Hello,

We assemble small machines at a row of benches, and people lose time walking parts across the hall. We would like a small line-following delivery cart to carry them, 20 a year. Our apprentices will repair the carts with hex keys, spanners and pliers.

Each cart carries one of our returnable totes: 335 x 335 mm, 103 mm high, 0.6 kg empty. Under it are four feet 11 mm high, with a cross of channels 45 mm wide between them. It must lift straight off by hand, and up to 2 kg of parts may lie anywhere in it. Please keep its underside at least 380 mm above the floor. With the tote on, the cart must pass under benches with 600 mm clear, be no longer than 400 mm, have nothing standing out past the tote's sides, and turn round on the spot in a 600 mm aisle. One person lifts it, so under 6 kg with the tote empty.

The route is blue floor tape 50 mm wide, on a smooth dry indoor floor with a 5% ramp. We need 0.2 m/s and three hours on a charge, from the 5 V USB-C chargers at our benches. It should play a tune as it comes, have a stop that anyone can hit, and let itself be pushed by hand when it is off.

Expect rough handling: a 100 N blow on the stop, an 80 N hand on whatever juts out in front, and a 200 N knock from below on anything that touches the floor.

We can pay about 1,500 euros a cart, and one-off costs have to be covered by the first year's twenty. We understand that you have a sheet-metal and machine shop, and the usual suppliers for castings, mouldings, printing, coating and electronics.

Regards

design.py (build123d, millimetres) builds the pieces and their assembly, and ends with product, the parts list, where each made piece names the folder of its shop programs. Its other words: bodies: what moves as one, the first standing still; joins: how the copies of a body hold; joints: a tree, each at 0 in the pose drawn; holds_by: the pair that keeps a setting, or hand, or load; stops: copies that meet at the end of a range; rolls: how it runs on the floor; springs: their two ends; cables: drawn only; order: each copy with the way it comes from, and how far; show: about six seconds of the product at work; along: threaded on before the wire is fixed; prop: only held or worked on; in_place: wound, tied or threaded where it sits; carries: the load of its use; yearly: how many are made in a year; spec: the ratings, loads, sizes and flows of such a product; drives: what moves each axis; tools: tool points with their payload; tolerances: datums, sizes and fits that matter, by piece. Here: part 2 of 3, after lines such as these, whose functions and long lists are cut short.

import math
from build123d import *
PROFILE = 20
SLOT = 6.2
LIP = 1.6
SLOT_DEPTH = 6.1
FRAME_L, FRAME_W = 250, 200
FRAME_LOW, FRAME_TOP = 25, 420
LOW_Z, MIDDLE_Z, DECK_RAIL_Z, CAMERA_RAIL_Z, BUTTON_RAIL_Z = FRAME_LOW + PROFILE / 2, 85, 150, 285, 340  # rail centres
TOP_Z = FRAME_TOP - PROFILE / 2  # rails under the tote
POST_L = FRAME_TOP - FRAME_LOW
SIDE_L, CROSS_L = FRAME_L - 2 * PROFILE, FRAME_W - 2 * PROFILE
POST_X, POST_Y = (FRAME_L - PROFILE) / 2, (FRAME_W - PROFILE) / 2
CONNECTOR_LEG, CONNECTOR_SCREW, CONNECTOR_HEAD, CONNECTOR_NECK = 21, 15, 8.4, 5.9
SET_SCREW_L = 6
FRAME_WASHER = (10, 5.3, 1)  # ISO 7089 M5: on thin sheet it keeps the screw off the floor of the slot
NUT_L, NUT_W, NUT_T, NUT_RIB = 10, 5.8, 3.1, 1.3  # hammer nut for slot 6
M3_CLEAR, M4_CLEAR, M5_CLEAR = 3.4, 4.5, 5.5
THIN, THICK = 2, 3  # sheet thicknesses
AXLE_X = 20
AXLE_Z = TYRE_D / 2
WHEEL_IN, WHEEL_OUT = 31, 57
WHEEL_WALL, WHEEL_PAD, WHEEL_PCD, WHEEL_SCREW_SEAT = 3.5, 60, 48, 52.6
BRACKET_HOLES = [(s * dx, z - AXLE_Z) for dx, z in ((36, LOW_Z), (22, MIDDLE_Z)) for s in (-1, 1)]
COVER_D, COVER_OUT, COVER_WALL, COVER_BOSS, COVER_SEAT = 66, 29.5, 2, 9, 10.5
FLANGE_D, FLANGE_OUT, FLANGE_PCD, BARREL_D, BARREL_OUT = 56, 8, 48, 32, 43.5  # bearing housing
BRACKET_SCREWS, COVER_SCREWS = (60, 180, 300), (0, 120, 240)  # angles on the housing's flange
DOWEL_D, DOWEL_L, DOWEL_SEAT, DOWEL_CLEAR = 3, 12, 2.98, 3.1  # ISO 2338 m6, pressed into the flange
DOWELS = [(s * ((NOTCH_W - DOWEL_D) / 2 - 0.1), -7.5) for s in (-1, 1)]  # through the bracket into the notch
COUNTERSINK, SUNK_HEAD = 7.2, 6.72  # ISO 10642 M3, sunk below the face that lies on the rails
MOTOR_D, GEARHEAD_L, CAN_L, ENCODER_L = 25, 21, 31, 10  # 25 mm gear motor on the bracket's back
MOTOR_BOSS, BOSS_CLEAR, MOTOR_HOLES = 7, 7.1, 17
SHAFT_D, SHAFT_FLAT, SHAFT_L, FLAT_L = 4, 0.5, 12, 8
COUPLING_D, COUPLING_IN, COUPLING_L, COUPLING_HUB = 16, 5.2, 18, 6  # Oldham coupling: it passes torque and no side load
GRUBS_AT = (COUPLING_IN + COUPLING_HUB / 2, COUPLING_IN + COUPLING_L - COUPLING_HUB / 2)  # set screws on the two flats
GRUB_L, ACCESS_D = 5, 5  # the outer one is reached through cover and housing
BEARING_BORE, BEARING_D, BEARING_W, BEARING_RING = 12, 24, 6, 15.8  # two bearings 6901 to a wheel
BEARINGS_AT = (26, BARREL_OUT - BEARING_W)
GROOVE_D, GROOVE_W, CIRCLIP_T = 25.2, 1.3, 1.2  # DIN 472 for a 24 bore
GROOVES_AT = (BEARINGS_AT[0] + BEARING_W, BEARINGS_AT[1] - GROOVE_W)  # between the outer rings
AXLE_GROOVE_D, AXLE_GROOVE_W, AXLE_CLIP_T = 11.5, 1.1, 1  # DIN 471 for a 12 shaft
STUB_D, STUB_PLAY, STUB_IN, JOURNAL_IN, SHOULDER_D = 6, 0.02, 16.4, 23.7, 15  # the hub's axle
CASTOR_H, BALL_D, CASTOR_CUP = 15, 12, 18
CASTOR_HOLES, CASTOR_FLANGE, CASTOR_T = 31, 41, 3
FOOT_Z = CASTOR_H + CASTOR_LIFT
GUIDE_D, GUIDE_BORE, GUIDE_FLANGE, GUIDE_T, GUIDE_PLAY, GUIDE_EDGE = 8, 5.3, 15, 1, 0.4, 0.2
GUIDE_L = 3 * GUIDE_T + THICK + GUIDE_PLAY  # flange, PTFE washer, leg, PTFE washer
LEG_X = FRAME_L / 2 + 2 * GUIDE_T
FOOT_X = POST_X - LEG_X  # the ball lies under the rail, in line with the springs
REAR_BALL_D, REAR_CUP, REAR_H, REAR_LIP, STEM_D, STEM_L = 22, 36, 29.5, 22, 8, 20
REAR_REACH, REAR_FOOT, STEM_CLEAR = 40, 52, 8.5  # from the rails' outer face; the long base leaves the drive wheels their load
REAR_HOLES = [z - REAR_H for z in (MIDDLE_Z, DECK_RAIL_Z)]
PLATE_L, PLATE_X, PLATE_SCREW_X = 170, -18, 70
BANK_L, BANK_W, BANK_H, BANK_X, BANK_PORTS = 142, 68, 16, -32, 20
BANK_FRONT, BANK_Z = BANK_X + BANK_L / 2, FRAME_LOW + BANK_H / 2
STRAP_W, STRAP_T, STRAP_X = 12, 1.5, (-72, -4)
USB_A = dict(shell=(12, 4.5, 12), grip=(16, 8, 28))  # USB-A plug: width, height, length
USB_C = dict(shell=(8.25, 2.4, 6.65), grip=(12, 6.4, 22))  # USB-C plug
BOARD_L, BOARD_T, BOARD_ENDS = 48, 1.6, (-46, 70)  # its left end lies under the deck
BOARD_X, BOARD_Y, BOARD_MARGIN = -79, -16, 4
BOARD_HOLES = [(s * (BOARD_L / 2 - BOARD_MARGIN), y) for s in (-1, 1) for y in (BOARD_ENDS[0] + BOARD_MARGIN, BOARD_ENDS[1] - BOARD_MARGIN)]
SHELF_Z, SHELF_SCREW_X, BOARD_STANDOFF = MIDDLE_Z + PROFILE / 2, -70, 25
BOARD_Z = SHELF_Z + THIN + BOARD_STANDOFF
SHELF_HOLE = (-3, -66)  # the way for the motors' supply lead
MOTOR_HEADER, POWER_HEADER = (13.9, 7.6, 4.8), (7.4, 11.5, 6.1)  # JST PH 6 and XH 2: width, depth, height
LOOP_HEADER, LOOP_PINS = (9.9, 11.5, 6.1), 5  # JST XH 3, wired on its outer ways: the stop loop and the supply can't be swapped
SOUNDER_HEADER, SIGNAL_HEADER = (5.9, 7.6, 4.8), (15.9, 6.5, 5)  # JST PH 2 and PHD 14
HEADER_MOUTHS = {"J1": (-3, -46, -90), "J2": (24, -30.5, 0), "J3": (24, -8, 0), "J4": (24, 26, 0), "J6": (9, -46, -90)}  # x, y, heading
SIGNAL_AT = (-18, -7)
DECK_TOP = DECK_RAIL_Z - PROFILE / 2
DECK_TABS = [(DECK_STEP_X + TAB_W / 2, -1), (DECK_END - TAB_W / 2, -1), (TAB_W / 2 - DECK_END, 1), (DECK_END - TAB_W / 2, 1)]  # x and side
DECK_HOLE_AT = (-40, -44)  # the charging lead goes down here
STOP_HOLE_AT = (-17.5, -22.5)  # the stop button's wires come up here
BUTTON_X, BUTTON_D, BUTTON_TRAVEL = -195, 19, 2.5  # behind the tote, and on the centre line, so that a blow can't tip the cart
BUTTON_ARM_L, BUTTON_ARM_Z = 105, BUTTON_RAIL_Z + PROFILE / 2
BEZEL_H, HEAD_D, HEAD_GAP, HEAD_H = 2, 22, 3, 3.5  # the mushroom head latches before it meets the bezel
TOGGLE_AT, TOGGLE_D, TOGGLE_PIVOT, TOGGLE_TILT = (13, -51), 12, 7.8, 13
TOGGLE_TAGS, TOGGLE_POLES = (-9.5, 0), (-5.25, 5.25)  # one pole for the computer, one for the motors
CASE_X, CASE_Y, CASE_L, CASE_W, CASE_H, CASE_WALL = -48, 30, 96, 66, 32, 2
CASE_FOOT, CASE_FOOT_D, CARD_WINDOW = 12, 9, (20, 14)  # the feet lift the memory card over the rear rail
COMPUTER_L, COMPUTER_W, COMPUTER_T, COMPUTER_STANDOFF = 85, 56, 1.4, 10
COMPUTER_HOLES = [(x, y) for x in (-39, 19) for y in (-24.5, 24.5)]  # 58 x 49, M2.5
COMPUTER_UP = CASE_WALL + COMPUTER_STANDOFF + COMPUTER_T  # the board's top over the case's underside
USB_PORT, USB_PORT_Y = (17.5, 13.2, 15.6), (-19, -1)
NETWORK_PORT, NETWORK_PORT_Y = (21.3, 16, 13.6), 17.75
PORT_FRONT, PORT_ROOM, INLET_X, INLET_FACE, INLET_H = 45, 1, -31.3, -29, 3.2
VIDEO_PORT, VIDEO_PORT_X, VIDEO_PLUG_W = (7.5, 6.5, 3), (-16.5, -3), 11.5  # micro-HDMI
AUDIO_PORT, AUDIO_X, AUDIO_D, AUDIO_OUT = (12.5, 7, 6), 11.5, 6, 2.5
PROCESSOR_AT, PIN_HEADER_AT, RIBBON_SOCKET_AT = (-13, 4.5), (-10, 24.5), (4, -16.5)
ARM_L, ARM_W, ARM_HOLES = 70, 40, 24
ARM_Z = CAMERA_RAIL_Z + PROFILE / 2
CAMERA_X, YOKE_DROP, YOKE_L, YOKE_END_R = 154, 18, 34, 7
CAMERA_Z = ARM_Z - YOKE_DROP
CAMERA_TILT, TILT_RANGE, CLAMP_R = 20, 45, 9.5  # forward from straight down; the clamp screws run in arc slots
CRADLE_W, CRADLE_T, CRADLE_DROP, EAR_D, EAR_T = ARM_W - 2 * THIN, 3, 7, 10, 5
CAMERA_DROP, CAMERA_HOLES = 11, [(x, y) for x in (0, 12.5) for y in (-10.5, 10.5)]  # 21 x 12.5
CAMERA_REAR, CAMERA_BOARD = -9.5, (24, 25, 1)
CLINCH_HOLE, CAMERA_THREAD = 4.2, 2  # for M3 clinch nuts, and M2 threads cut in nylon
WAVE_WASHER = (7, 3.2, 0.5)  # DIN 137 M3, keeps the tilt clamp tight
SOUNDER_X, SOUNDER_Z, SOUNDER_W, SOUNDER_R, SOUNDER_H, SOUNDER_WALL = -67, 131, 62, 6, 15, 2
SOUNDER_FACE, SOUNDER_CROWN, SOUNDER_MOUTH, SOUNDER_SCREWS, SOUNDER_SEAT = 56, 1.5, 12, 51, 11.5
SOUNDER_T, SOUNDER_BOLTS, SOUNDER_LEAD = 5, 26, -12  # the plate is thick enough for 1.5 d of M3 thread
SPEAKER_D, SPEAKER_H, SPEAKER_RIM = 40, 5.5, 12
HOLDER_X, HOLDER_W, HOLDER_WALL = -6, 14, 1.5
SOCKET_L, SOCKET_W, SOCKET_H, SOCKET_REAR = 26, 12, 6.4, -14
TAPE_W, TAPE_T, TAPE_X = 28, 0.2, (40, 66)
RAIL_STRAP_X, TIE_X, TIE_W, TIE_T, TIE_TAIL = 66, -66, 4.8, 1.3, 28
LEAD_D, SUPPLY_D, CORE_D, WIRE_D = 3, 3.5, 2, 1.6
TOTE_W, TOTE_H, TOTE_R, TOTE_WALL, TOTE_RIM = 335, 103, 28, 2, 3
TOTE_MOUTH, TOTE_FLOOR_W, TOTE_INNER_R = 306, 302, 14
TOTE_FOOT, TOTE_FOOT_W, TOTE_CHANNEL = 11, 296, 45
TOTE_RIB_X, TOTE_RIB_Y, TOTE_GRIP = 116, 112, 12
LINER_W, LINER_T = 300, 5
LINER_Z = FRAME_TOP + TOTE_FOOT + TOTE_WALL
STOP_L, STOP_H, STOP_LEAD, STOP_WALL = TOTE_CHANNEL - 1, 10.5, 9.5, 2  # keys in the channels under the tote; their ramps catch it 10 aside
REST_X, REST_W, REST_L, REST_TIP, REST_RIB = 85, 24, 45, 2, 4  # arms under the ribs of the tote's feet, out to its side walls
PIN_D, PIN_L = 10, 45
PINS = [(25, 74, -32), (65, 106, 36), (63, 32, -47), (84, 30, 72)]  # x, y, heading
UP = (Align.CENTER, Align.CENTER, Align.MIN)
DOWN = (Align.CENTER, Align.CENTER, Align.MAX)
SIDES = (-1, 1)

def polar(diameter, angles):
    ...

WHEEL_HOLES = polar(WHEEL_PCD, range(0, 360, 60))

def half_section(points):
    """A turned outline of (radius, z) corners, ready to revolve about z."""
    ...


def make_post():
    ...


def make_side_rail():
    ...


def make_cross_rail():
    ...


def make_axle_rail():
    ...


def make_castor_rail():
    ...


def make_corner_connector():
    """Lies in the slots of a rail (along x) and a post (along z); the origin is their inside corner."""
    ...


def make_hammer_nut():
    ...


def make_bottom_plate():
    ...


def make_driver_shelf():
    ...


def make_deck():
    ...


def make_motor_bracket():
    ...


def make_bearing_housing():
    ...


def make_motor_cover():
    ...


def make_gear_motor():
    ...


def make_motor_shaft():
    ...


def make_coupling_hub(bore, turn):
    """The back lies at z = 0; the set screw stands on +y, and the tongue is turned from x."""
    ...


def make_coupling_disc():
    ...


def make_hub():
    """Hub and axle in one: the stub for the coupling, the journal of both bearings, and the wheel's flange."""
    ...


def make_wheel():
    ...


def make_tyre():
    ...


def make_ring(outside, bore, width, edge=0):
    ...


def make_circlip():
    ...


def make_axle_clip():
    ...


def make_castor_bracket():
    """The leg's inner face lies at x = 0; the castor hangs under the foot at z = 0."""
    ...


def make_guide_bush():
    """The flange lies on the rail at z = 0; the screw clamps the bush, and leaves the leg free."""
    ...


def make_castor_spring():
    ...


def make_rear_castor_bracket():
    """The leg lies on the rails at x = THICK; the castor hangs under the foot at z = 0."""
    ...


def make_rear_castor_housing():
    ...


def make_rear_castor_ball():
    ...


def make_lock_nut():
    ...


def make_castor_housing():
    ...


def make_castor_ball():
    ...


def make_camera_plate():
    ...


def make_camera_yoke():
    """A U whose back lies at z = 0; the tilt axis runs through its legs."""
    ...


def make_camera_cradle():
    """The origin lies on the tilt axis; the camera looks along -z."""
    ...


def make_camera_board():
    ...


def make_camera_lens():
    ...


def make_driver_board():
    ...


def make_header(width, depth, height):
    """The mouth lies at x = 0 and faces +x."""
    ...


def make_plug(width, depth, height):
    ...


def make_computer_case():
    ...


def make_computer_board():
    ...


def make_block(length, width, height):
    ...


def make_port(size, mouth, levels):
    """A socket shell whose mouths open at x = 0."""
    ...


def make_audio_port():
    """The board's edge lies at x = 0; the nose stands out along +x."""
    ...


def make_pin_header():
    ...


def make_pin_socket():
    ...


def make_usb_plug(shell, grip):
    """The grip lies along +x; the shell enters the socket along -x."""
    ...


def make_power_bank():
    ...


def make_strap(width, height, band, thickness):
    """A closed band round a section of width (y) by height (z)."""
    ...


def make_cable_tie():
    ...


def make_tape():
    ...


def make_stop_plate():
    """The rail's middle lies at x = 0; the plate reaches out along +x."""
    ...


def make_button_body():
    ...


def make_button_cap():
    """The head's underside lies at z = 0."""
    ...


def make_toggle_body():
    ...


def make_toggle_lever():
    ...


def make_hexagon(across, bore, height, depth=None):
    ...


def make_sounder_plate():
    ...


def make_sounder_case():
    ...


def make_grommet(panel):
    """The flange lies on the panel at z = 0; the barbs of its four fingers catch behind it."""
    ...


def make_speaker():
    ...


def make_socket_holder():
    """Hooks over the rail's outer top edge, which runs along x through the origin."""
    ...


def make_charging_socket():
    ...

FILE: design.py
# ---------------------------------------------------------------- tote

def make_tote():
    floor, rim = TOTE_FOOT + TOTE_WALL, TOTE_H - TOTE_RIM
    foot = (TOTE_FOOT_W - TOTE_CHANNEL) / 2
    with BuildPart() as tote:
        for z, width in ((TOTE_FOOT, TOTE_FLOOR_W), (rim, TOTE_MOUTH)):
            with BuildSketch(Plane.XY.offset(z)):
                RectangleRounded(width + 2 * TOTE_WALL, width + 2 * TOTE_WALL, TOTE_INNER_R + TOTE_WALL)
        loft()
        with BuildSketch(Plane.XY.offset(rim)):  # rim, with holes for tags and lids
            RectangleRounded(TOTE_W, TOTE_W, TOTE_R)
            with GridLocations(170, TOTE_W - 15, 2, 2):
                Circle(2.5, mode=Mode.SUBTRACT)
            with GridLocations(68, TOTE_W - 16, 2, 2):
                Rectangle(12, 6, mode=Mode.SUBTRACT)
        extrude(amount=TOTE_RIM)
        with Locations((0, 0, TOTE_H)), GridLocations(TOTE_W - 15, 90, 2, 2):  # shallow seats in the end rims
            Box(10, 12, TOTE_RIM / 2, align=DOWN, mode=Mode.SUBTRACT)
        with BuildSketch(Plane.XY.offset(TOTE_H - TOTE_GRIP)):  # grip ledges on both sides
            Rectangle(2 * TOTE_RIB_X, TOTE_W - 1)
        extrude(amount=TOTE_WALL)
        with BuildSketch(Plane.XY.offset(TOTE_FOOT)):  # stacking flange round both ends
            RectangleRounded(TOTE_W, TOTE_W, TOTE_R)
            Rectangle(2 * TOTE_RIB_X - TOTE_WALL, TOTE_W, mode=Mode.SUBTRACT)
            with GridLocations(TOTE_W - 19, 100, 2, 2):
                Rectangle(5, 14, mode=Mode.SUBTRACT)
        extrude(amount=TOTE_WALL)
        with BuildSketch(Plane.XY.offset(floor)):  # upright ribs
            with GridLocations(2 * TOTE_RIB_X, 0, 2, 1):
                Rectangle(TOTE_WALL, TOTE_W - 1)
            with GridLocations(0, 2 * TOTE_RIB_Y, 1, 2):
                Rectangle(TOTE_W - 1, TOTE_WALL)
            for angle in (45, 135):
                Rectangle(math.sqrt(2) * (TOTE_W - 2 * TOTE_R) + 2 * TOTE_R - 1, TOTE_WALL, rotation=angle)
        extrude(amount=rim - floor)
        with Locations((0, 0, floor + 5)), GridLocations(0, 100, 1, 2):  # card holder clips on both ends
            Box(TOTE_MOUTH + 8, 12, 8, align=UP)
        with Locations((0, 0, floor + 20)):
            Box(TOTE_MOUTH + 7, 26, 12, align=UP)
        for z, width in ((floor, TOTE_FLOOR_W), (TOTE_H, TOTE_MOUTH)):
            with BuildSketch(Plane.XY.offset(z)):
                RectangleRounded(width, width, TOTE_INNER_R)
        loft(mode=Mode.SUBTRACT)
        with BuildSketch():  # four ribbed feet with a cross of channels between them
            with GridLocations(foot + TOTE_CHANNEL, foot + TOTE_CHANNEL, 2, 2):
                RectangleRounded(foot, foot, 10)
                with GridLocations(foot / 2 - 0.8, foot / 2 - 0.8, 2, 2):
                    RectangleRounded(foot / 2 - 2.4, foot / 2 - 2.4, 8.4, mode=Mode.SUBTRACT)
        extrude(amount=TOTE_FOOT)
    return tote.part


def make_liner():
    with BuildPart() as liner:
        with BuildSketch():
            RectangleRounded(LINER_W, LINER_W, TOTE_INNER_R)
        extrude(amount=LINER_T)
    return liner.part


def make_tote_stop():
    with BuildPart() as stop:
        with BuildSketch(Plane.XZ):
            flank = [(STOP_L / 2, 0), (STOP_L / 2, STOP_WALL), (STOP_L / 2 - STOP_LEAD, STOP_H)]
            Polygon(*flank, *[(-x, z) for x, z in reversed(flank)], align=None)
        extrude(amount=PROFILE / 2 - 1, both=True)
        with Locations((0, 0, STOP_H)):
            CounterBoreHole(M5_CLEAR / 2, 5.5, STOP_H - THICK)
    return stop.part


def make_tote_rest():
    """The back lies on the rail's outer face at z = 0, with y up from the middle of its slot."""
    top = PROFILE / 2
    with BuildPart() as rest:
        with BuildSketch(Plane.YZ):
            Polygon((top, 0), (top, REST_L), (top - REST_TIP, REST_L), (1 - top, THICK), (1 - top, 0), align=None)
        extrude(amount=REST_W / 2, both=True)
        with Locations((0, top - THICK, THICK)):
            Box(REST_W - 2 * REST_RIB, PROFILE, REST_L, align=(Align.CENTER, Align.MAX, Align.MIN), mode=Mode.SUBTRACT)
        with GridLocations(REST_W - 6, 0, 2, 1):  # tongues in the slot set its height
            Box(6, SLOT - 0.3, LIP, align=DOWN)
        Hole(M5_CLEAR / 2)
    return rest.part


def make_pin(d, length):
    with BuildPart() as pin:
        Cylinder(d / 2, length, align=UP)
        chamfer(pin.edges().filter_by(GeomType.CIRCLE), d / 10)
    return pin.part


# ---------------------------------------------------------------- screws

def make_screw(d, length, head, height, socket, dome=0.0):
    with BuildPart() as screw:
        Cylinder(head / 2, height, align=UP)
        fillet(screw.edges().sort_by(Axis.Z)[-1], dome * height or 0.1 * d)
        Cylinder(d / 2, length, align=DOWN)
        with BuildSketch(Plane.XY.offset(height)):
            RegularPolygon(socket / 2, 6, major_radius=False)
        extrude(amount=-0.6 * height, mode=Mode.SUBTRACT)
    return screw.part


def make_button_screw(d, length):
    return make_screw(d, length, 1.9 * d, 0.55 * d, {3: 2, 5: 3}[d], dome=0.85)


def make_countersunk_screw():
    with BuildPart() as screw:
        revolve(half_section([(0, 0), (SUNK_HEAD / 2, 0), (1.5, -1.86), (1.5, -8), (0, -8)]), Axis.Z)
        with BuildSketch():
            RegularPolygon(1, 6, major_radius=False)
        extrude(amount=-1.1, mode=Mode.SUBTRACT)
    return screw.part


def make_insert():
    with BuildPart() as insert:
        Cylinder(2, 4, align=DOWN)
        Hole(1.5)
    return insert.part


def make_clinch_nut():
    with BuildPart() as nut:
        Cylinder(3.15, 1.5, align=UP)
        Cylinder(CLINCH_HOLE / 2, 0.9, align=DOWN)
        Hole(1.5)
    return nut.part


def make_set_screw(d, length):
    with BuildPart() as screw:
        Cylinder(d / 2, length, align=DOWN)
        chamfer(screw.edges().sort_by(Axis.Z)[0], 0.11 * d)
        with BuildSketch():
            RegularPolygon(d / 4, 6, major_radius=False)
        extrude(amount=-2, mode=Mode.SUBTRACT)
    return screw.part


# ---------------------------------------------------------------- places

def facing(at, normal, along=(1, 0, 0)):
    return Plane(at, along, normal).location


FLIP = Rot(180, 0, 0)
SIDE_FACE, END_FACE = FRAME_W / 2, FRAME_L / 2

# Every rail: its copy, place, length, and whether its connectors lie above (1) or below (-1); the rails of camera and stop button are twisted by their plates and have both
RAILS = {
    **{f"Axle rail-{k + 1}": (Pos(0, s * POST_Y, LOW_Z), SIDE_L, [1]) for k, s in enumerate(SIDES)},
    **{f"Side rail-{k + 1}": (Pos(0, s * POST_Y, z), SIDE_L, [-1 if z == TOP_Z else 1])
       for k, (z, s) in enumerate((z, s) for z in (MIDDLE_Z, DECK_RAIL_Z, TOP_Z) for s in SIDES)},
    **{name: (Pos(s * POST_X, 0, LOW_Z) * Rot(0, 0, 90), CROSS_L, [1]) for name, s in zip(("Cross rail-1", "Castor rail-1"), SIDES)},
    **{f"Cross rail-{k + 2}": (Pos(s * POST_X, 0, z) * Rot(0, 0, 90), CROSS_L, [-1 if z == TOP_Z else 1])
       for k, (z, s) in enumerate((z, s) for z in (MIDDLE_Z, DECK_RAIL_Z, TOP_Z) for s in SIDES)},
    "Cross rail-8": (Pos(POST_X, 0, CAMERA_RAIL_Z) * Rot(0, 0, 90), CROSS_L, SIDES),
    "Cross rail-9": (Pos(-POST_X, 0, BUTTON_RAIL_Z) * Rot(0, 0, 90), CROSS_L, SIDES),
}
CORNERS = [(rail, place * facing((end * length / 2, 0, up * PROFILE / 2), (0, 0, up), (-end, 0, 0))) for rail, (place, length, ups) in RAILS.items() for up in ups for end in SIDES]
CONNECTORS = [place for _, place in CORNERS]
DRIVES = [facing((AXLE_X, s * SIDE_FACE, AXLE_Z), (0, s, 0), (-s, 0, 0)) for s in SIDES]  # right, left
CASTOR = Pos(LEG_X, 0, FOOT_Z)
GUIDES = [facing((END_FACE, 0, z), (1, 0, 0), (0, 1, 0)) for z in (LOW_Z, MIDDLE_Z)]
SPRINGS = [CASTOR * Pos(FOOT_X, s * CASTOR_HOLES / 2, THICK) for s in SIDES]
REAR_CASTOR = Pos(-END_FACE - REAR_REACH, 0, REAR_H)
BALLS = [REAR_CASTOR * Pos(0, 0, REAR_BALL_D / 2 - REAR_H), CASTOR * Pos(FOOT_X, 0, BALL_D / 2 - CASTOR_H)]  # rear, front
RESTS = [(f"Side rail-{5 + k}", facing((e * REST_X, s * SIDE_FACE, TOP_Z), (0, s, 0), (-s, 0, 0))) for k, s in enumerate(SIDES) for e in SIDES]
STOPS = [*(Pos(0, s * POST_Y, FRAME_TOP) for s in SIDES), *(Pos(s * POST_X, 0, FRAME_TOP) * Rot(0, 0, 90) for s in SIDES)]
SOUNDER = facing((SOUNDER_X, -SIDE_FACE, SOUNDER_Z), (0, -1, 0))
YOKE_SCREWS = [Pos(CAMERA_X + x * ARM_HOLES / 2, y * ARM_HOLES / 2, ARM_Z) for x in SIDES for y in SIDES]
CAMERA = Pos(CAMERA_X, 0, CAMERA_Z) * Rot(0, -CAMERA_TILT, 0)
EARS = [CAMERA * facing((x, s * CRADLE_W / 2, 0), (0, s, 0)) for x in (CLAMP_R, 0) for s in SIDES]  # clamp screws, then pivots
CASE = Pos(CASE_X, CASE_Y, DECK_TOP + CASE_FOOT)
COMPUTER = CASE * Pos(0, 0, COMPUTER_UP)
INLET = COMPUTER * Pos(INLET_X, INLET_FACE, 0) * Rot(0, 0, -90)
BOARD = Pos(BOARD_X, BOARD_Y, BOARD_Z)
HEADER_SIZES = {"J1": POWER_HEADER, "J2": LOOP_HEADER, "J3": MOTOR_HEADER, "J4": MOTOR_HEADER, "J6": SOUNDER_HEADER}
HEADERS = {ref: BOARD * Pos(x, y, BOARD_T + HEADER_SIZES[ref][2] / 2) * Rot(0, 0, heading) for ref, (x, y, heading) in HEADER_MOUTHS.items()}
HEADERS["J5"] = BOARD * Pos(*SIGNAL_AT, BOARD_T + SIGNAL_HEADER[1]) * Rot(0, -90, 0)
BANK_PLUGS = [Pos(BANK_FRONT, y, BANK_Z) for y in (-BANK_PORTS, BANK_PORTS, 0)]
BUTTON, TOGGLE = Pos(BUTTON_X, 0, BUTTON_ARM_Z + THICK), Pos(*TOGGLE_AT, DECK_TOP - THIN)
RAIL_TOP = DECK_RAIL_Z + PROFILE / 2
SOCKET_Z = RAIL_TOP + HOLDER_WALL + SOCKET_H / 2

# M5 screws into hammer nuts: what is fixed, the rail, the place on the rail's face, the thickness clamped
FIXINGS = [
    *[("Bottom plate-1", f"Axle rail-{k + 1}", Pos(PLATE_X + e * PLATE_SCREW_X, s * POST_Y, FRAME_LOW) * FLIP, THIN) for k, s in enumerate(SIDES) for e in SIDES],
    *[("Driver shelf-1", f"Side rail-{k + 1}", Pos(SHELF_SCREW_X, s * POST_Y, SHELF_Z), THIN) for k, s in enumerate(SIDES)],
    *[(f"Guide bush-{k + 1}", rail, place, GUIDE_L) for k, (rail, place) in enumerate(zip(("Castor rail-1", "Cross rail-3"), GUIDES))],
    *[("Rear castor bracket-1", rail, facing((-END_FACE, 0, REAR_H + z), (-1, 0, 0), (0, 1, 0)), THICK) for rail, z in zip(("Cross rail-2", "Cross rail-4"), REAR_HOLES)],
    *[(f"Motor bracket-{k + 1}", f"{'Axle' if y < 0 else 'Side'} rail-{k + 1}", place * Pos(x, y, 0), THICK) for k, place in enumerate(DRIVES) for x, y in BRACKET_HOLES],
    *[("Deck-1", f"Side rail-{3 + (s > 0)}", Pos(x, s * POST_Y, DECK_TOP) * FLIP, THIN) for x, s in DECK_TABS],
    *[("Camera plate-1", "Cross rail-8", Pos(POST_X, s * ARM_HOLES / 2, ARM_Z) * Rot(0, 0, 90), THICK) for s in SIDES],
    *[("Stop plate-1", "Cross rail-9", Pos(-POST_X, s * ARM_HOLES / 2, BUTTON_ARM_Z) * Rot(0, 0, 90), THICK) for s in SIDES],
    *[("Sounder plate-1", "Side rail-3", SOUNDER * Pos(s * SOUNDER_BOLTS / 2, DECK_RAIL_Z - SOUNDER_Z, 0), SOUNDER_T) for s in SIDES],
    ("Socket holder-1", "Side rail-3", facing((HOLDER_X, -SIDE_FACE, DECK_RAIL_Z), (0, -1, 0)), THICK),
    *[(f"Tote stop-{k + 1}", rail, place, THICK) for k, (rail, place) in enumerate(zip(("Side rail-5", "Side rail-6", "Cross rail-6", "Cross rail-7"), STOPS))],
    *[(f"Tote rest-{k + 1}", rail, place, THICK) for k, (rail, place) in enumerate(RESTS)],
]
WASHERED = [f for f in FIXINGS if f[3] == THIN]
ARM_FIXINGS, LONG_FIXINGS = ([f for f in FIXINGS if f[0] == copy] for copy in ("Camera plate-1", "Sounder plate-1"))
PLAIN_FIXINGS = [f for f in FIXINGS if f[3] <= THICK and f[0] != "Camera plate-1"]

if __name__ == "__main__":
    post, side_rail, cross_rail, axle_rail = make_post(), make_side_rail(), make_cross_rail(), make_axle_rail()
    connector, hammer_nut, set_screw = make_corner_connector(), make_hammer_nut(), make_set_screw(4, SET_SCREW_L)
    m5x8, m5x10, m3x6, m3x8 = make_button_screw(5, 8), make_button_screw(5, 10), make_button_screw(3, 6), make_button_screw(3, 8)
    m5x12, m3x10, grub = make_button_screw(5, 12), make_button_screw(3, 10), make_set_screw(3, GRUB_L)
    frame_washer, clinch_nut, grommet = make_ring(*FRAME_WASHER), make_clinch_nut(), make_grommet(THIN)
    m4x8, m3x16, sunk_m3x8 = make_screw(4, 8, 7, 4, 3), make_screw(3, 16, 5.5, 3, 2.5), make_countersunk_screw()
    small_5, small_20, m2x6 = make_screw(2.5, 5, 4.5, 2.5, 2), make_screw(2.5, 20, 4.5, 2.5, 2), make_screw(2, 6, 3.8, 2, 1.5)
    bracket, housing, cover, motor, shaft = make_motor_bracket(), make_bearing_housing(), make_motor_cover(), make_gear_motor(), make_motor_shaft()
    hub, wheel, tyre, circlip, axle_clip, dowel = make_hub(), make_wheel(), make_tyre(), make_circlip(), make_axle_clip(), make_pin(DOWEL_D, DOWEL_L)
    motor_hub, disc, axle_hub = make_coupling_hub(SHAFT_D, 0), make_coupling_disc(), make_coupling_hub(STUB_D, 90)
    outer_ring, inner_ring = make_ring(BEARING_D, BEARING_RING + 0.1, BEARING_W, 0.3), make_ring(BEARING_RING, BEARING_BORE, BEARING_W, 0.3)
    wave_washer, insert, video_port = make_ring(*WAVE_WASHER), make_insert(), make_port(VIDEO_PORT, (5.9, 2.3, 5), (1.5,))
    guide_bush, castor_spring, cable_tie = make_guide_bush(), make_castor_spring(), make_cable_tie()
    slide_washer, guide_washer = make_ring(GUIDE_FLANGE, GUIDE_D + 0.2, GUIDE_T), make_ring(GUIDE_FLANGE, GUIDE_BORE, GUIDE_T)
    long_standoff, short_standoff = make_hexagon(5.5, 3, BOARD_STANDOFF, 8), make_hexagon(5, 2.5, COMPUTER_STANDOFF)
    usb_a, usb_c, usb_port = make_usb_plug(**USB_A), make_usb_plug(**USB_C), make_port(USB_PORT, (12.3, 5.1, 9), (3.8, 11.8))
    motor_header, motor_plug = make_header(*MOTOR_HEADER), make_plug(*MOTOR_HEADER)
    bank_strap, tape, stop, rest, pin = make_strap(BANK_W, BANK_H + THIN, STRAP_W, STRAP_T), make_tape(), make_tote_stop(), make_tote_rest(), make_pin(PIN_D, PIN_L)
    assembly = Compound(children=[
        *[Pos(x * POST_X, y * POST_Y, FRAME_LOW + POST_L / 2) * post for x in SIDES for y in SIDES],  # Post
        *[rail[0] * axle_rail for name, rail in RAILS.items() if name.startswith("Axle")],  # Axle rail
        *[rail[0] * side_rail for name, rail in RAILS.items() if name.startswith("Side")],  # Side rail
        *[rail[0] * cross_rail for name, rail in RAILS.items() if name.startswith("Cross")],  # Cross rail
        RAILS["Castor rail-1"][0] * make_castor_rail(),  # Castor rail-1
        *[place * connector for place in CONNECTORS],  # Corner connector
        *[place * Pos(CONNECTOR_SCREW, 0, SET_SCREW_L - SLOT_DEPTH) * set_screw for place in CONNECTORS],  # Connector screw, thread lock
        *[place * Pos(SET_SCREW_L - SLOT_DEPTH, 0, CONNECTOR_SCREW) * Rot(0, 90, 0) * set_screw for place in CONNECTORS],  # Connector screw, thread lock
        *[place * Pos(0, 0, -LIP) * hammer_nut for _, _, place, _ in FIXINGS],  # Hammer nut
        *[place * Pos(0, 0, t) * frame_washer for _, _, place, t in WASHERED],  # Frame washer
        *[place * Pos(0, 0, THICK) * m5x8 for _, _, place, _ in PLAIN_FIXINGS],  # Frame screw, nylon patch
        *[place * Pos(0, 0, t) * m5x10 for _, _, place, t in LONG_FIXINGS],  # Long frame screw, nylon patch
        *[place * Pos(0, 0, t) * m5x8 for _, _, place, t in ARM_FIXINGS],  # Arm screw, nylon patch
        Pos(PLATE_X, 0, FRAME_LOW - THIN) * make_bottom_plate(),  # Bottom plate-1
        Pos(BANK_FRONT, 0, BANK_Z) * Rot(0, 0, 180) * make_power_bank(),  # Power bank-1
        *[Pos(x, 0, BANK_Z - THIN / 2) * bank_strap for x in STRAP_X],  # Bank strap
        *[place * usb_a for place in BANK_PLUGS[:2]],  # USB A plug
        *[place * usb_c for place in (BANK_PLUGS[2], INLET * Pos(0, 0, INLET_H / 2))],  # USB C plug
        *[place * bracket for place in DRIVES],  # Motor bracket
        *[place * housing for place in DRIVES],  # Bearing housing
        *[place * Pos(x, y, (COUNTERSINK - SUNK_HEAD) / 2) * FLIP * sunk_m3x8 for place in DRIVES for x, y in polar(FLANGE_PCD, BRACKET_SCREWS)],  # Housing screw, thread lock
        *[place * Pos(x, y, FLANGE_OUT - DOWEL_L) * dowel for place in DRIVES for x, y in DOWELS],  # Dowel
        *[place * motor for place in DRIVES],  # Gear motor
        *[place * shaft for place in DRIVES],  # Gear motor shaft
        *[place * Pos(s * MOTOR_HOLES / 2, 0, THICK) * m3x6 for place in DRIVES for s in SIDES],  # Motor screw, thread lock
        *[place * Pos(0, 0, COUPLING_IN) * motor_hub for place in DRIVES],  # Coupling motor hub
        *[place * Pos(0, 0, COUPLING_IN + COUPLING_L / 2) * disc for place in DRIVES],  # Coupling disc
        *[place * Pos(0, 0, COUPLING_IN + COUPLING_L) * Rot(0, 180, 0) * axle_hub for place in DRIVES],  # Coupling axle hub
        *[place * Pos(0, d / 2 - SHAFT_FLAT + GRUB_L, z) * Rot(-90, 0, 0) * grub for place in DRIVES for d, z in zip((SHAFT_D, STUB_D), GRUBS_AT)],  # Coupling screw, thread lock
        *[place * Pos(0, 0, z) * outer_ring for place in DRIVES for z in BEARINGS_AT],  # Bearing outer ring
        *[place * Pos(0, 0, z) * inner_ring for place in DRIVES for z in BEARINGS_AT],  # Bearing inner ring
        *[place * Pos(0, 0, z + (GROOVE_W - CIRCLIP_T) / 2) * circlip for place in DRIVES for z in GROOVES_AT],  # Circlip
        *[place * Pos(0, 0, BEARINGS_AT[0] - (AXLE_GROOVE_W + AXLE_CLIP_T) / 2) * axle_clip for place in DRIVES],  # Axle circlip
        *[place * cover for place in DRIVES],  # Motor cover
        *[place * Pos(x, y, COVER_SEAT) * m3x6 for place in DRIVES for x, y in polar(FLANGE_PCD, COVER_SCREWS)],  # Cover screw, thread lock
        *[place * hub for place in DRIVES],  # Hub
        *[place * wheel for place in DRIVES],  # Wheel
        *[place * Pos(0, 0, (WHEEL_IN + WHEEL_OUT) / 2) * tyre for place in DRIVES],  # Tyre
        *[place * Pos(x, y, WHEEL_SCREW_SEAT) * m4x8 for place in DRIVES for x, y in WHEEL_HOLES],  # Wheel screw, thread lock
        CASTOR * make_castor_bracket(),  # Castor bracket-1
        CASTOR * Pos(FOOT_X, 0, 0) * make_castor_housing(),  # Castor housing-1
        BALLS[1] * make_castor_ball(),  # Castor ball-1
        *[place * Pos(0, 0, -THICK - CASTOR_T) * FLIP * m3x10 for place in SPRINGS],  # Castor screw, thread lock
        *[place * castor_spring for place in SPRINGS],  # Castor spring
        *[place * guide_bush for place in GUIDES],  # Guide bush
        *[place * Pos(0, 0, z) * slide_washer for z in (GUIDE_T, GUIDE_L - GUIDE_T) for place in GUIDES],  # Slide washer
        *[place * Pos(0, 0, GUIDE_L) * guide_washer for place in GUIDES],  # Guide washer
        GUIDES[0] * Pos(0, 0, GUIDE_L + GUIDE_T) * m5x12,  # Lower guide screw, nylon patch-1
        GUIDES[1] * Pos(0, 0, GUIDE_L + GUIDE_T) * m5x12,  # Upper guide screw, nylon patch-1
        Pos(-END_FACE - THICK, 0, REAR_H) * make_rear_castor_bracket(),  # Rear castor bracket-1
        REAR_CASTOR * make_rear_castor_housing(),  # Rear castor housing-1
        REAR_CASTOR * make_rear_castor_ball(),  # Rear castor ball-1
        REAR_CASTOR * Pos(0, 0, THICK) * make_lock_nut(),  # Castor nut-1
        Pos(BOARD_X, 0, SHELF_Z) * make_driver_shelf(),  # Driver shelf-1
        *[BOARD * Pos(x, y, -BOARD_STANDOFF) * long_standoff for x, y in BOARD_HOLES],  # Driver standoff
        *[BOARD * Pos(x, y, -BOARD_STANDOFF - THIN) * FLIP * m3x6 for x, y in BOARD_HOLES],  # Driver screw
        *[BOARD * Pos(x, y, BOARD_T) * m3x6 for x, y in BOARD_HOLES],  # Driver screw
        BOARD * make_driver_board(),  # Driver board-1
        HEADERS["J1"] * make_header(*POWER_HEADER),  # Power header-1
        HEADERS["J1"] * make_plug(*POWER_HEADER),  # Power plug-1
        HEADERS["J2"] * make_header(*LOOP_HEADER),  # Loop header-1
        HEADERS["J2"] * make_plug(*LOOP_HEADER),  # Loop plug-1
        *[HEADERS[ref] * motor_header for ref in ("J3", "J4")],  # Drive header
        *[HEADERS[ref] * motor_plug for ref in ("J3", "J4")],  # Drive plug
        HEADERS["J5"] * make_header(*SIGNAL_HEADER),  # Signal header-1
        HEADERS["J5"] * make_plug(*SIGNAL_HEADER),  # Signal plug-1
        HEADERS["J6"] * make_header(*SOUNDER_HEADER),  # Sounder header-1
        HEADERS["J6"] * make_plug(*SOUNDER_HEADER),  # Sounder plug-1
        Pos(0, 0, DECK_TOP - THIN) * make_deck(),  # Deck-1
        CASE * make_computer_case(),  # Computer case-1
        *[CASE * Pos(x, y, CASE_WALL) * short_standoff for x, y in COMPUTER_HOLES],  # Computer standoff
        *[CASE * Pos(x, y, -CASE_FOOT - THIN) * FLIP * small_20 for x, y in COMPUTER_HOLES],  # Case screw
        COMPUTER * make_computer_board(),  # Computer board-1
        *[COMPUTER * Pos(PORT_FRONT, y, 0) * usb_port for y in USB_PORT_Y],  # Computer USB port
        COMPUTER * Pos(PORT_FRONT, NETWORK_PORT_Y, 0) * make_port(NETWORK_PORT, (11.9, 8.3, 14), (6.5,)),  # Computer network port-1
        INLET * make_port((7.4, 9, INLET_H), USB_C["shell"], (INLET_H / 2,)),  # Computer inlet-1
        *[COMPUTER * Pos(x, INLET_FACE, 0) * Rot(0, 0, -90) * video_port for x in VIDEO_PORT_X],  # Computer video port
        COMPUTER * Pos(AUDIO_X, -COMPUTER_W / 2, 0) * Rot(0, 0, -90) * make_audio_port(),  # Computer audio port-1
        COMPUTER * Pos(*PROCESSOR_AT, 0) * make_block(15, 15, 2.4),  # Computer processor-1
        COMPUTER * Pos(*RIBBON_SOCKET_AT, 0) * make_block(4, 22, 5.5),  # Computer ribbon socket-1
        COMPUTER * Pos(*PIN_HEADER_AT, 0) * make_pin_header(),  # Computer pin header-1
        COMPUTER * Pos(*PIN_HEADER_AT, 2.5) * make_pin_socket(),  # Loom socket-1
        *[COMPUTER * Pos(x, y, 0) * small_5 for x, y in COMPUTER_HOLES],  # Computer screw
        Pos(-POST_X, 0, BUTTON_ARM_Z) * Rot(0, 0, 180) * make_stop_plate(),  # Stop plate-1
        BUTTON * make_button_body(),  # Stop button-1
        BUTTON * Pos(0, 0, BEZEL_H + HEAD_GAP) * make_button_cap(),  # Stop button cap-1
        BUTTON * Pos(0, 0, -THICK - 3) * make_hexagon(22, BUTTON_D, 3),  # Button nut-1
        TOGGLE * make_toggle_body(),  # Motor switch-1
        TOGGLE * Pos(0, 0, TOGGLE_PIVOT) * Rot(0, -TOGGLE_TILT, 0) * make_toggle_lever(),  # Switch lever-1
        TOGGLE * Pos(0, 0, THIN) * make_hexagon(14, TOGGLE_D, 2.5),  # Switch nut-1
        Pos(POST_X, 0, ARM_Z) * make_camera_plate(),  # Camera plate-1
        Pos(CAMERA_X, 0, ARM_Z) * make_camera_yoke(),  # Camera yoke-1
        *[place * Pos(0, 0, -THIN) * FLIP * clinch_nut for place in YOKE_SCREWS],  # Clinch nut
        *[place * Pos(0, 0, THICK) * m3x8 for place in YOKE_SCREWS],  # Yoke screw, thread lock
        CAMERA * make_camera_cradle(),  # Camera cradle-1
        *[place * insert for place in EARS],  # Tilt insert
        *[place * Pos(0, 0, THIN) * wave_washer for place in EARS],  # Wave washer
        *[place * Pos(0, 0, THIN + WAVE_WASHER[2]) * m3x6 for place in EARS],  # Tilt screw
        CAMERA * make_camera_board(),  # Camera board-1
        CAMERA * Pos(0, 0, -CAMERA_DROP - CAMERA_BOARD[2]) * make_camera_lens(),  # Camera lens-1
        *[CAMERA * Pos(x, y, -CAMERA_DROP - CAMERA_BOARD[2]) * FLIP * m2x6 for x, y in CAMERA_HOLES],  # Camera screw
        SOUNDER * make_sounder_plate(),  # Sounder plate-1
        SOUNDER * Pos(0, SOUNDER_LEAD, SOUNDER_T) * make_grommet(SOUNDER_T),  # Sounder grommet-1
        Pos(BOARD_X, 0, SHELF_Z + THIN) * Pos(*SHELF_HOLE) * grommet,  # Grommet-1
        Pos(*DECK_HOLE_AT, DECK_TOP) * grommet,  # Grommet-2
        Pos(*STOP_HOLE_AT, DECK_TOP) * grommet,  # Grommet-3
        SOUNDER * Pos(0, 0, SOUNDER_T) * make_sounder_case(),  # Sounder case-1
        SOUNDER * Pos(0, 0, SOUNDER_T + SPEAKER_RIM) * make_speaker(),  # Speaker-1
        *[SOUNDER * Pos(x * SOUNDER_SCREWS / 2, y * SOUNDER_SCREWS / 2, SOUNDER_T + SOUNDER_SEAT) * m3x16 for x in SIDES for y in SIDES],  # Sounder screw, thread lock
        Pos(HOLDER_X, -SIDE_FACE, RAIL_TOP) * make_socket_holder(),  # Socket holder-1
        Pos(SOCKET_REAR, -POST_Y, SOCKET_Z) * make_charging_socket(),  # Charging socket-1
        *[Pos(x, s * POST_Y, DECK_RAIL_Z) * tape for x, s in zip(TAPE_X, SIDES)],  # Tape
        Pos(RAIL_STRAP_X, -POST_Y, DECK_RAIL_Z + SUPPLY_D / 2) * make_strap(PROFILE, PROFILE + SUPPLY_D, STRAP_W, STRAP_T),  # Rail strap-1
        Pos(TIE_X, POST_Y, DECK_RAIL_Z + LEAD_D / 2) * cable_tie,  # Cable tie-1
        facing((-POST_X, -40, BUTTON_RAIL_Z - LEAD_D / 2), (0, 0, -1), (0, 1, 0)) * cable_tie,  # Cable tie-2
        *[place * stop for place in STOPS],  # Tote stop
        *[place * rest for _, place in RESTS],  # Tote rest
        Pos(0, 0, FRAME_TOP) * make_tote(),  # Tote-1
        Pos(0, 0, LINER_Z) * make_liner(),  # Liner-1
        *[Pos(x, y, LINER_Z + LINER_T + PIN_D / 2) * Rot(0, 0, a) * Rot(0, 90, 0) * pin for x, y, a in PINS],  # Load pin
    ])


# ---------------------------------------------------------------- the product

def named(piece, first, count=1):
    return [f"{piece}-{k}" for k in range(first, first + count)]


def way(place, local=(0, 0, 1)):
    return [round(v, 4) for v in (place * Pos(*local)).position - place.position]


def spot(place, *local):
    return [round(v, 2) for v in (place * Pos(*local)).position]


def put(copies, direction, travel=40):
    return {"put": [copies] if isinstance(copies, str) else copies, "from": list(direction), "travel": travel}


def group(name, *steps):
    return {"group": name, "steps": list(steps)}


def back(direction):
    return [-v for v in direction]


ABOVE, BELOW = (0, 0, 1), (0, 0, -1)

def corners_of(rail):
    return [(k + 1, place) for k, (name, place) in enumerate(CORNERS) if name == rail]


def rail_group(rail):
    """Hammer nuts and connectors slide in from the rail's ends."""
    place, length, _ = RAILS[rail]
    along = way(place, (1, 0, 0))
    nuts = [((place.inverse() * f[2]).position.X, f"Hammer nut-{k + 1}") for k, f in enumerate(FIXINGS) if f[1] == rail]
    return group(
        rail.lower(), {"put": [rail]},
        *[put(nut, along if x > 0 else back(along), length / 2 - abs(x) + 10) for x, nut in sorted(nuts, key=lambda n: abs(n[0]))],
        *[step for n, at in corners_of(rail) for step in (put(f"Corner connector-{n}", way(at, (-1, 0, 0)), 30), put(f"Connector screw, thread lock-{n}", way(at), 15))])


def locked(rail):
    """The set screws that bear in the posts."""
    return [put(f"Connector screw, thread lock-{len(CORNERS) + n}", way(at, (1, 0, 0)), 15) for n, at in corners_of(rail)]


def rails_in(*rails):
    """Each rail slides down between its posts, onto a pair of gauge blocks that are drawn out once it is locked."""
    return [step for rail in rails for step in (rail_group(rail), put("@" + rail.lower(), ABOVE, FRAME_TOP + 40 - RAILS[rail][0].position.Z), *locked(rail))]


def screwed(copy):
    kinds = {"Frame washer": WASHERED, "Frame screw, nylon patch": PLAIN_FIXINGS, "Long frame screw, nylon patch": LONG_FIXINGS, "Arm screw, nylon patch": ARM_FIXINGS}
    out = way(next(f[2] for f in FIXINGS if f[0] == copy))
    sets = [[f"{piece}-{k + 1}" for k, f in enumerate(fixings) if f[0] == copy] for piece, fixings in kinds.items()]
    return [put(copies, out, 15) for copies in sets if copies]


def drive_steps(n):
    """The axle in its housing and the motor on its bracket are built apart, and meet at the coupling."""
    out, inner, outer = way(DRIVES[n - 1]), 2 * n - 1, 2 * n
    bearing = lambda k: [f"Bearing outer ring-{k}", f"Bearing inner ring-{k}"]
    return [
        group(f"axle {n}", {"put": [f"Bearing housing-{n}"]}, put(named("Dowel", inner, 2), back(out), 15),
              put(f"Circlip-{inner}", out, 20), put(f"Circlip-{outer}", out, 20), put(bearing(inner), back(out)), put(bearing(outer), out, 20),
              put(f"Motor cover-{n}", out, 60), put(named("Cover screw, thread lock", 3 * n - 2, 3), out),
              put(f"Hub-{n}", out), put(f"Axle circlip-{n}", back(out))),
        group(f"drive {n}", {"put": [f"Motor bracket-{n}"]},
              put([f"Gear motor-{n}", f"Gear motor shaft-{n}"], back(out), 20), put(named("Motor screw, thread lock", inner, 2), out, 20),
              put([f"{part}-{n}" for part in COUPLING_PARTS], out, 20), put(f"Coupling screw, thread lock-{inner}", ABOVE, 15),
              put(f"@axle {n}", out), put(named("Housing screw, thread lock", 3 * n - 2, 3), back(out), 15), put(f"Coupling screw, thread lock-{outer}", ABOVE)),
        put(f"@drive {n}", out, 80), *screwed(f"Motor bracket-{n}"),
        group(f"wheel {n}", {"put": [f"Wheel-{n}"]}, put(f"Tyre-{n}", out)),
        put(f"@wheel {n}", out), put(named("Wheel screw, thread lock", 6 * n - 5, 6), out, 20)]


def castor_steps():
    """The front castor goes up from below, so that its springs enter the rail's pockets; it is held up against them while the guide screws go in."""
    ahead, behind = (1, 0, 0), (-1, 0, 0)
    return [
        group("front castor", {"put": ["Castor bracket-1"]}, put(["Castor housing-1", "Castor ball-1"], BELOW), put(named("Castor screw, thread lock", 1, 2), BELOW),
              put(named("Castor spring", 1, 2), ABOVE, 15), put(named("Slide washer", 1, 2), behind, 10), put(named("Guide bush", 1, 2), behind, 10)),
        put("@front castor", BELOW, 100), put(named("Slide washer", 3, 2), ahead, 15), put(named("Guide washer", 1, 2), ahead, 15),
        put(["Lower guide screw, nylon patch-1", "Upper guide screw, nylon patch-1"], ahead, 20),
        group("rear castor", {"put": ["Rear castor bracket-1"]}, put(["Rear castor housing-1", "Rear castor ball-1"], BELOW), put("Castor nut-1", ABOVE, 25)),
        put("@rear castor", behind), *screwed("Rear castor bracket-1")]


def wheel_body(n):
    return [*[f"{piece}-{n}" for piece in ("Gear motor shaft", *COUPLING_PARTS, "Hub", "Axle circlip", "Wheel", "Tyre")],
            *named("Coupling screw, thread lock", 2 * n - 1, 2), *named("Bearing inner ring", 2 * n - 1, 2), *named("Wheel screw, thread lock", 6 * n - 5, 6)]


def cable(d, finish, start, points, end, last="frame"):
    """From one terminal (point, heading) through the points to another."""
    line = [start[0], *points, end[0]]
    headings = [start[1], *[[round(v, 3) for v in ((Vector(b) - Vector(a)).normalized() + (Vector(c) - Vector(b)).normalized()).normalized()] for a, b, c in zip(line, line[1:], line[2:])], end[1]]
    return {"d": d, "finish": finish, "through": [[last if k == len(line) - 1 else "frame", list(p), list(h)] for k, (p, h) in enumerate(zip(line, headings))]}


def leaving(place, *local):
    return spot(place, *local), way(place, (1, 0, 0))


def entering(place, *local):
    return spot(place, *local), way(place, (-1, 0, 0))


def motor_end(n):
    return spot(DRIVES[n - 1], 0, 8, -GEARHEAD_L - CAN_L - ENCODER_L), way(DRIVES[n - 1])


def toggle_tag(tag, pole, heading):
    return spot(TOGGLE, TOGGLE_TAGS[tag], TOGGLE_POLES[pole], -28), heading


def made(folder, material, finish):
    return {"folder": folder, "material": material, "finish": finish}


def unit(name, material, finish, grams, **more):
    return {"bought": name, "material": material, "finish": finish, "grams": grams, **more}


def thread(d, pitch, start, end, male=False):
    return {"male": male, "d": d, "pitch": pitch, "from": list(start), "to": list(end)}


MOTOR = "gear motor 25 mm, 5 V, 38 rpm, 0.2 N m, 130:1 spur gearhead, two-channel encoder"
COMPUTER_UNIT = "single-board computer Raspberry Pi 4, 5 V 5 W"
CAMERA_UNIT = "camera module 25 x 24, 62 x 49 deg, 15-way ribbon"
CASTOR_UNIT = "ball castor 12, two-hole flange 41, steel ball, 10 kg"
REAR_CASTOR_UNIT = "ball castor with stem 22, M8 x 20, nylon ball, 20 kg"
COUPLING_UNIT = "Oldham coupling 16 x 18, bores 4 and 6, set screws M3, acetal disc, 0.7 N m"
COUPLING_PARTS = ("Coupling motor hub", "Coupling disc", "Coupling axle hub")
BUTTON_UNIT = "stop button, white mushroom head 22, 19 mm barrel, latching, normally closed, 5 A"
TOGGLE_UNIT = "lever switch, 12 mm bush, double pole, 10 A"
BLACK_SCREW, BRIGHT_SCREW = {"finish": "blackened steel"}, {"finish": "zinc steel"}
COMPUTER_PARTS = ["Computer board-1", *named("Computer USB port", 1, 2), "Computer network port-1", "Computer inlet-1", *named("Computer video port", 1, 2), "Computer audio port-1",
                  "Computer processor-1", "Computer ribbon socket-1", "Computer pin header-1"]
PLUGS = {"J1": "Power {}-1", "J2": "Loop {}-1", "J3": "Drive {}-1", "J4": "Drive {}-2", "J5": "Signal {}-1", "J6": "Sounder {}-1"}
RIBBON_WAY = [(-41, 13, 198), (-24, 12, 216), (-1, 12, 211), (17, 12, 191), (32, 11, 164), (54, 8, 148), (78, 5, 147), (95, 3, 168), (96, 0, 205), (99, 0, 238), (118, 0, 255)]
LOOM_WAY = [(-97, -21, 164), (-92, -4, 190), (-86, 26, 196), (-78, 47, 198)]
STOP_WAY = [(*STOP_HOLE_AT, 139), (-20, -26, 165), (-62, -48, 225), (-102, -62, 300), (-115, -52, 325), (-115, -40, 328.5), (-115, -28, 327)]  # up through the deck, and along under the button's rail
SUPPLY_UP = [(81, 19, 43), (77, 8, 68), (53, -26, 84), (30, -50, 88)]  # the computer's two cores, from the bank to the lever switch
SUPPLY_ON = [(-49, -68, 127), (-72, -70, 135), (-93, -71, 148), (-102, -65, 163), (-97, -51, 168), (-84, -38, 167)]  # and on through the deck's open corner

product = {
    "name": "Line-following delivery cart",
    "yearly": 20,
    "pieces": {
        "Post": made("post", "aluminium 6063-T6", "anodised aluminium"),
        "Axle rail": made("axle_rail", "aluminium 6063-T6", "anodised aluminium"),
        "Side rail": made("side_rail", "aluminium 6063-T6", "anodised aluminium"),
        "Cross rail": made("cross_rail", "aluminium 6063-T6", "anodised aluminium"),
        "Castor rail": made("castor_rail", "aluminium 6063-T6", "anodised aluminium"),
        "Bottom plate": made("bottom_plate", "aluminium 5052-H32", "aluminium"),
        "Driver shelf": made("driver_shelf", "aluminium 5052-H32", "aluminium"),
        "Deck": made("deck", "aluminium 5052-H32", "#34353f paint"),
        "Motor bracket": made("motor_bracket", "aluminium 5052-H32", "black anodised"),
        "Bearing housing": {**made("bearing_housing", "aluminium 6061-T6", "aluminium"),
                            "threads": [thread(3, 0.5, (x, y, THICK), (x, y, FLANGE_OUT)) for x, y in polar(FLANGE_PCD, BRACKET_SCREWS + COVER_SCREWS)]},
        "Motor cover": made("motor_cover", "PA12", "black plastic"),
        "Hub": made("hub", "aluminium 6061-T6", "aluminium"),
        "Wheel": made("wheel", "PA12", "black plastic"),
        "Tyre": made("tyre", "rubber NR", "black rubber"),
        "Castor bracket": made("castor_bracket", "mild steel S235", "black paint"),
        "Guide bush": made("guide_bush", "free-cutting steel 11SMnPb30", "blackened steel"),
        "Castor spring": made("castor_spring", "spring steel", "steel"),
        "Rear castor bracket": made("rear_castor_bracket", "mild steel S235", "black paint"),
        "Camera plate": made("camera_plate", "aluminium 5052-H32", "black anodised"),
        "Stop plate": made("stop_plate", "aluminium 5052-H32", "black anodised"),
        "Camera yoke": made("camera_yoke", "aluminium 5052-H32", "aluminium"),
        "Camera cradle": {**made("camera_cradle", "PA12", "light grey plastic"),
                          "threads": [thread(2, 0.4, (x, y, -CAMERA_DROP), (x, y, CRADLE_T - CRADLE_DROP)) for x, y in CAMERA_HOLES]},
        "Driver board": made("driver_board", "FR4", "white"),
        "Computer case": made("computer_case", "PA12", "black plastic"),
        "Sounder plate": made("sounder_plate", "aluminium 5052-H32", "black anodised"),
        "Sounder case": made("sounder_case", "PA12", "black plastic"),
        "Socket holder": made("socket_holder", "PA12", "light grey plastic"),
        "Tote stop": made("tote_stop", "PA12", "black plastic"),
        "Tote rest": made("tote_rest", "PA12", "black plastic"),
        "Liner": made("liner", "foam", "white"),
        "Tote": unit("returnable tote TP331, 335 x 335 x 103", "PP", "#e6d418 plastic", 600),
        "Load pin": {"bought": "ISO2338 10x45", "prop": True},
        "Corner connector": unit("inner corner connector for profile 20, slot 6, M4", "zinc", "zinc", 4.5, threads=[
            thread(4, 0.7, (CONNECTOR_SCREW, 0, -0.1), (CONNECTOR_SCREW, 0, -LIP - NUT_T)), thread(4, 0.7, (-0.1, 0, CONNECTOR_SCREW), (-LIP - NUT_T, 0, CONNECTOR_SCREW))]),
        "Hammer nut": unit("hammer nut for profile 20, slot 6, M5, steel", "mild steel", "zinc steel", 1, threads=[thread(5, 0.8, (0, 0, NUT_RIB), (0, 0, -NUT_T))]),
        "Connector screw, thread lock": {"bought": "ISO4026 M4x6", **BLACK_SCREW},
        "Coupling screw, thread lock": {"bought": "ISO4026 M3x5", **BLACK_SCREW},
        "Frame washer": {"bought": "ISO7089 M5"},
        "Long frame screw, nylon patch": {"bought": "ISO7380 M5x10", **BLACK_SCREW},
        "Frame screw, nylon patch": {"bought": "ISO7380 M5x8", **BLACK_SCREW},
        "Arm screw, nylon patch": {"bought": "ISO7380 M5x8", **BRIGHT_SCREW},
        "Lower guide screw, nylon patch": {"bought": "ISO7380 M5x12", **BRIGHT_SCREW},
        "Upper guide screw, nylon patch": {"bought": "ISO7380 M5x12", **BLACK_SCREW},
        "Castor screw, thread lock": {"bought": "ISO7380 M3x10", **BRIGHT_SCREW},
        "Castor nut": {"bought": "ISO7040 M8"},
        "Dowel": {"bought": "ISO2338 3x12"},
        "Wheel screw, thread lock": {"bought": "ISO4762 M4x8", **BLACK_SCREW},
        "Sounder screw, thread lock": {"bought": "ISO4762 M3x16", **BLACK_SCREW},
        "Housing screw, thread lock": {"bought": "ISO10642 M3x8"},
        "Yoke screw, thread lock": {"bought": "ISO7380 M3x8", **BRIGHT_SCREW},
        **{screw: {"bought": "ISO7380 M3x6", **BRIGHT_SCREW} for screw in ("Motor screw, thread lock", "Cover screw, thread lock", "Driver screw", "Tilt screw")},
        "Clinch nut": {"bought": "CLINCH M3"},
        "Case screw": {"bought": "ISO4762 M2.5x20"},
        "Computer screw": {"bought": "ISO4762 M2.5x5"},
        "Camera screw": {"bought": "ISO4762 M2x6"},
        "Wave washer": {"bought": "DIN137 M3"},
        "Tilt insert": {"bought": "INSERT M3x4"},
        "Gear motor": unit(MOTOR, "steel", "zinc steel", 97, threads=[thread(3, 0.5, (s * MOTOR_HOLES / 2, 0, 0), (s * MOTOR_HOLES / 2, 0, -4)) for s in SIDES]),
        "Gear motor shaft": unit(MOTOR, "steel", "steel", 1.9),
        **{hub: unit(COUPLING_UNIT, "aluminium 6061-T6", "aluminium", 3, threads=[thread(3, 0.5, (0, bore / 2, COUPLING_HUB / 2), (0, COUPLING_D / 2, COUPLING_HUB / 2))])
           for hub, bore in (("Coupling motor hub", SHAFT_D), ("Coupling axle hub", STUB_D))},
        "Coupling disc": unit(COUPLING_UNIT, "acetal (POM)", "black plastic", 1),
        "Bearing outer ring": {"bought": "BEARING 6901"},
        "Bearing inner ring": {"bought": "BEARING 6901"},
        "Circlip": unit("bore circlip DIN 472 24 x 1.2, groove 25.2 x 1.3", "spring steel", "blackened spring steel", 1.4, flexible=True),
        "Axle circlip": unit("shaft circlip DIN 471 12 x 1, groove 11.5 x 1.1", "spring steel", "blackened spring steel", 0.5, flexible=True),
        "Slide washer": unit("PTFE thrust washer 8.2 x 15 x 1, carbon filled", "PTFE", "black plastic", 0.3),
        "Guide washer": unit("large washer M5, 5.3 x 15 x 1, blackened", "mild steel", "blackened steel", 1.2),
        "Rear castor housing": unit(REAR_CASTOR_UNIT, "mild steel", "zinc steel", 113.3, threads=[thread(STEM_D, 1.25, (0, 0, 0), (0, 0, STEM_L), male=True)]),
        "Rear castor ball": unit(REAR_CASTOR_UNIT, "PA6", "white plastic", 6.4),
        "Castor housing": unit(CASTOR_UNIT, "mild steel", "zinc steel", 14),
        "Castor ball": unit(CASTOR_UNIT, "bearing steel", "chrome", 7),
        "Power bank": unit("USB power bank 3.7 V 10 Ah, 37 Wh, two 5 V 3 A outputs, with protection and thermistor", "ABS", "black plastic", 220),
        "Bank strap": unit("hook-and-loop strap 12 x 200", "fabric", "black fabric", 2, flexible=True),
        "Rail strap": unit("hook-and-loop strap 12 x 120", "fabric", "black fabric", 1, flexible=True),
        "Cable tie": unit("cable tie 4.8 x 200, nylon, 220 N", "PA6", "black plastic", 1, flexible=True),
        "Tape": unit("adhesive tape 28 wide", "PVC", "#d2c246 plastic", 0.5, flexible=True),
        "USB A plug": unit("USB plug, USB-A, moulded on its cable, 3 A", "PVC", "black plastic", 7),
        "USB C plug": unit("USB plug, USB-C, moulded on its cable, 3 A", "PVC", "black plastic", 3),
        "Charging socket": unit("USB-C socket, moulded on its cable, 3 A", "PVC", "black plastic", 4),
        "Driver standoff": unit("hexagon standoff M3 x 25, female-female, 5.5 across flats, brass", "brass", "nickel", 4.8,
                                threads=[thread(3, 0.5, (0, 0, 0), (0, 0, 8)), thread(3, 0.5, (0, 0, BOARD_STANDOFF), (0, 0, BOARD_STANDOFF - 8))]),
        "Computer standoff": unit("hexagon standoff M2.5 x 10, female-female, 5 across flats, brass", "brass", "brass", 1.5, threads=[thread(2.5, 0.45, (0, 0, 0), (0, 0, COMPUTER_STANDOFF))]),
        **{f"{use} {half}": unit(f"JST {series} {what}, keyed, {amps} A", "PA6", finish, 0.5)
           for use, series, amps in (("Power", "XH 2-way", 3), ("Loop", "XH 3-way", 3), ("Drive", "PH 6-way", 2), ("Signal", "PHD 14-way", 2), ("Sounder", "PH 2-way", 2))
           for half, what, finish in (("header", "board header", "white plastic"), ("plug", "crimp plug", "ivory plastic"))},
        "Computer board": unit(COMPUTER_UNIT, "FR4", "#12806a plastic", 22),
        "Computer USB port": unit(COMPUTER_UNIT, "steel", "nickel", 6),
        "Computer network port": unit(COMPUTER_UNIT, "steel", "nickel", 5),
        "Computer inlet": unit(COMPUTER_UNIT, "steel", "nickel", 0.5),
        "Computer video port": unit(COMPUTER_UNIT, "steel", "nickel", 0.4),
        "Computer audio port": unit(COMPUTER_UNIT, "PA6", "black plastic", 0.7),
        "Computer processor": unit(COMPUTER_UNIT, "copper", "nickel", 2),
        "Computer ribbon socket": unit(COMPUTER_UNIT, "PA6", "ivory plastic", 1),
        "Computer pin header": unit(COMPUTER_UNIT, "PA6", "black plastic", 3),
        "Loom socket": unit("crimp socket housing 2 x 20, 2.54 pitch, way 26 blanked as its key", "PA6", "black plastic", 3),
        "Camera board": unit(CAMERA_UNIT, "FR4", "green", 2),
        "Camera lens": unit(CAMERA_UNIT, "PC", "black plastic", 1),
        "Grommet": unit("snap-in grommet, nylon, for a 16 mm hole and 2 mm panel", "PA6", "black plastic", 0.4),
        "Sounder grommet": unit("snap-in grommet, nylon, for a 16 mm hole and 5 mm panel", "PA6", "black plastic", 0.5),
        "Speaker": unit("mylar speaker 40 mm, 50 ohm, 0.5 W", "steel", "black", 11),
        "Stop button": unit(BUTTON_UNIT, "stainless steel 304", "white", 22, threads=[thread(BUTTON_D, 1, (0, 0, 0), (0, 0, -16), male=True)]),
        "Stop button cap": unit(BUTTON_UNIT, "PC", "white", 3.6),
        "Button nut": unit("panel nut M19 x 1", "brass", "nickel", 4, threads=[thread(BUTTON_D, 1, (0, 0, 0), (0, 0, 3))]),
        "Motor switch": unit(TOGGLE_UNIT, "brass", "nickel", 21, threads=[thread(TOGGLE_D, 1, (0, 0, 0.5), (0, 0, 12), male=True)]),
        "Switch lever": unit(TOGGLE_UNIT, "brass", "nickel", 5.5),
        "Switch nut": unit("panel nut M12 x 1", "brass", "nickel", 1.5, threads=[thread(TOGGLE_D, 1, (0, 0, 0), (0, 0, 2.5))]),
    },
    "bodies": {
        "frame": ["Post-1"],
        "right wheel": wheel_body(1),
        "left wheel": wheel_body(2),
        "rear ball": ["Rear castor ball-1"],
        "castor slide": ["Castor bracket-1", "Castor housing-1", *named("Castor screw, thread lock", 1, 2)],
        "front ball": ["Castor ball-1"],
        "camera": ["Camera cradle-1", "Camera board-1", "Camera lens-1", *named("Camera screw", 1, 4), *named("Tilt insert", 1, 4), *named("Wave washer", 1, 4), *named("Tilt screw", 1, 4)],
        "button": ["Stop button cap-1"],
        "lever": ["Switch lever-1"],
    },
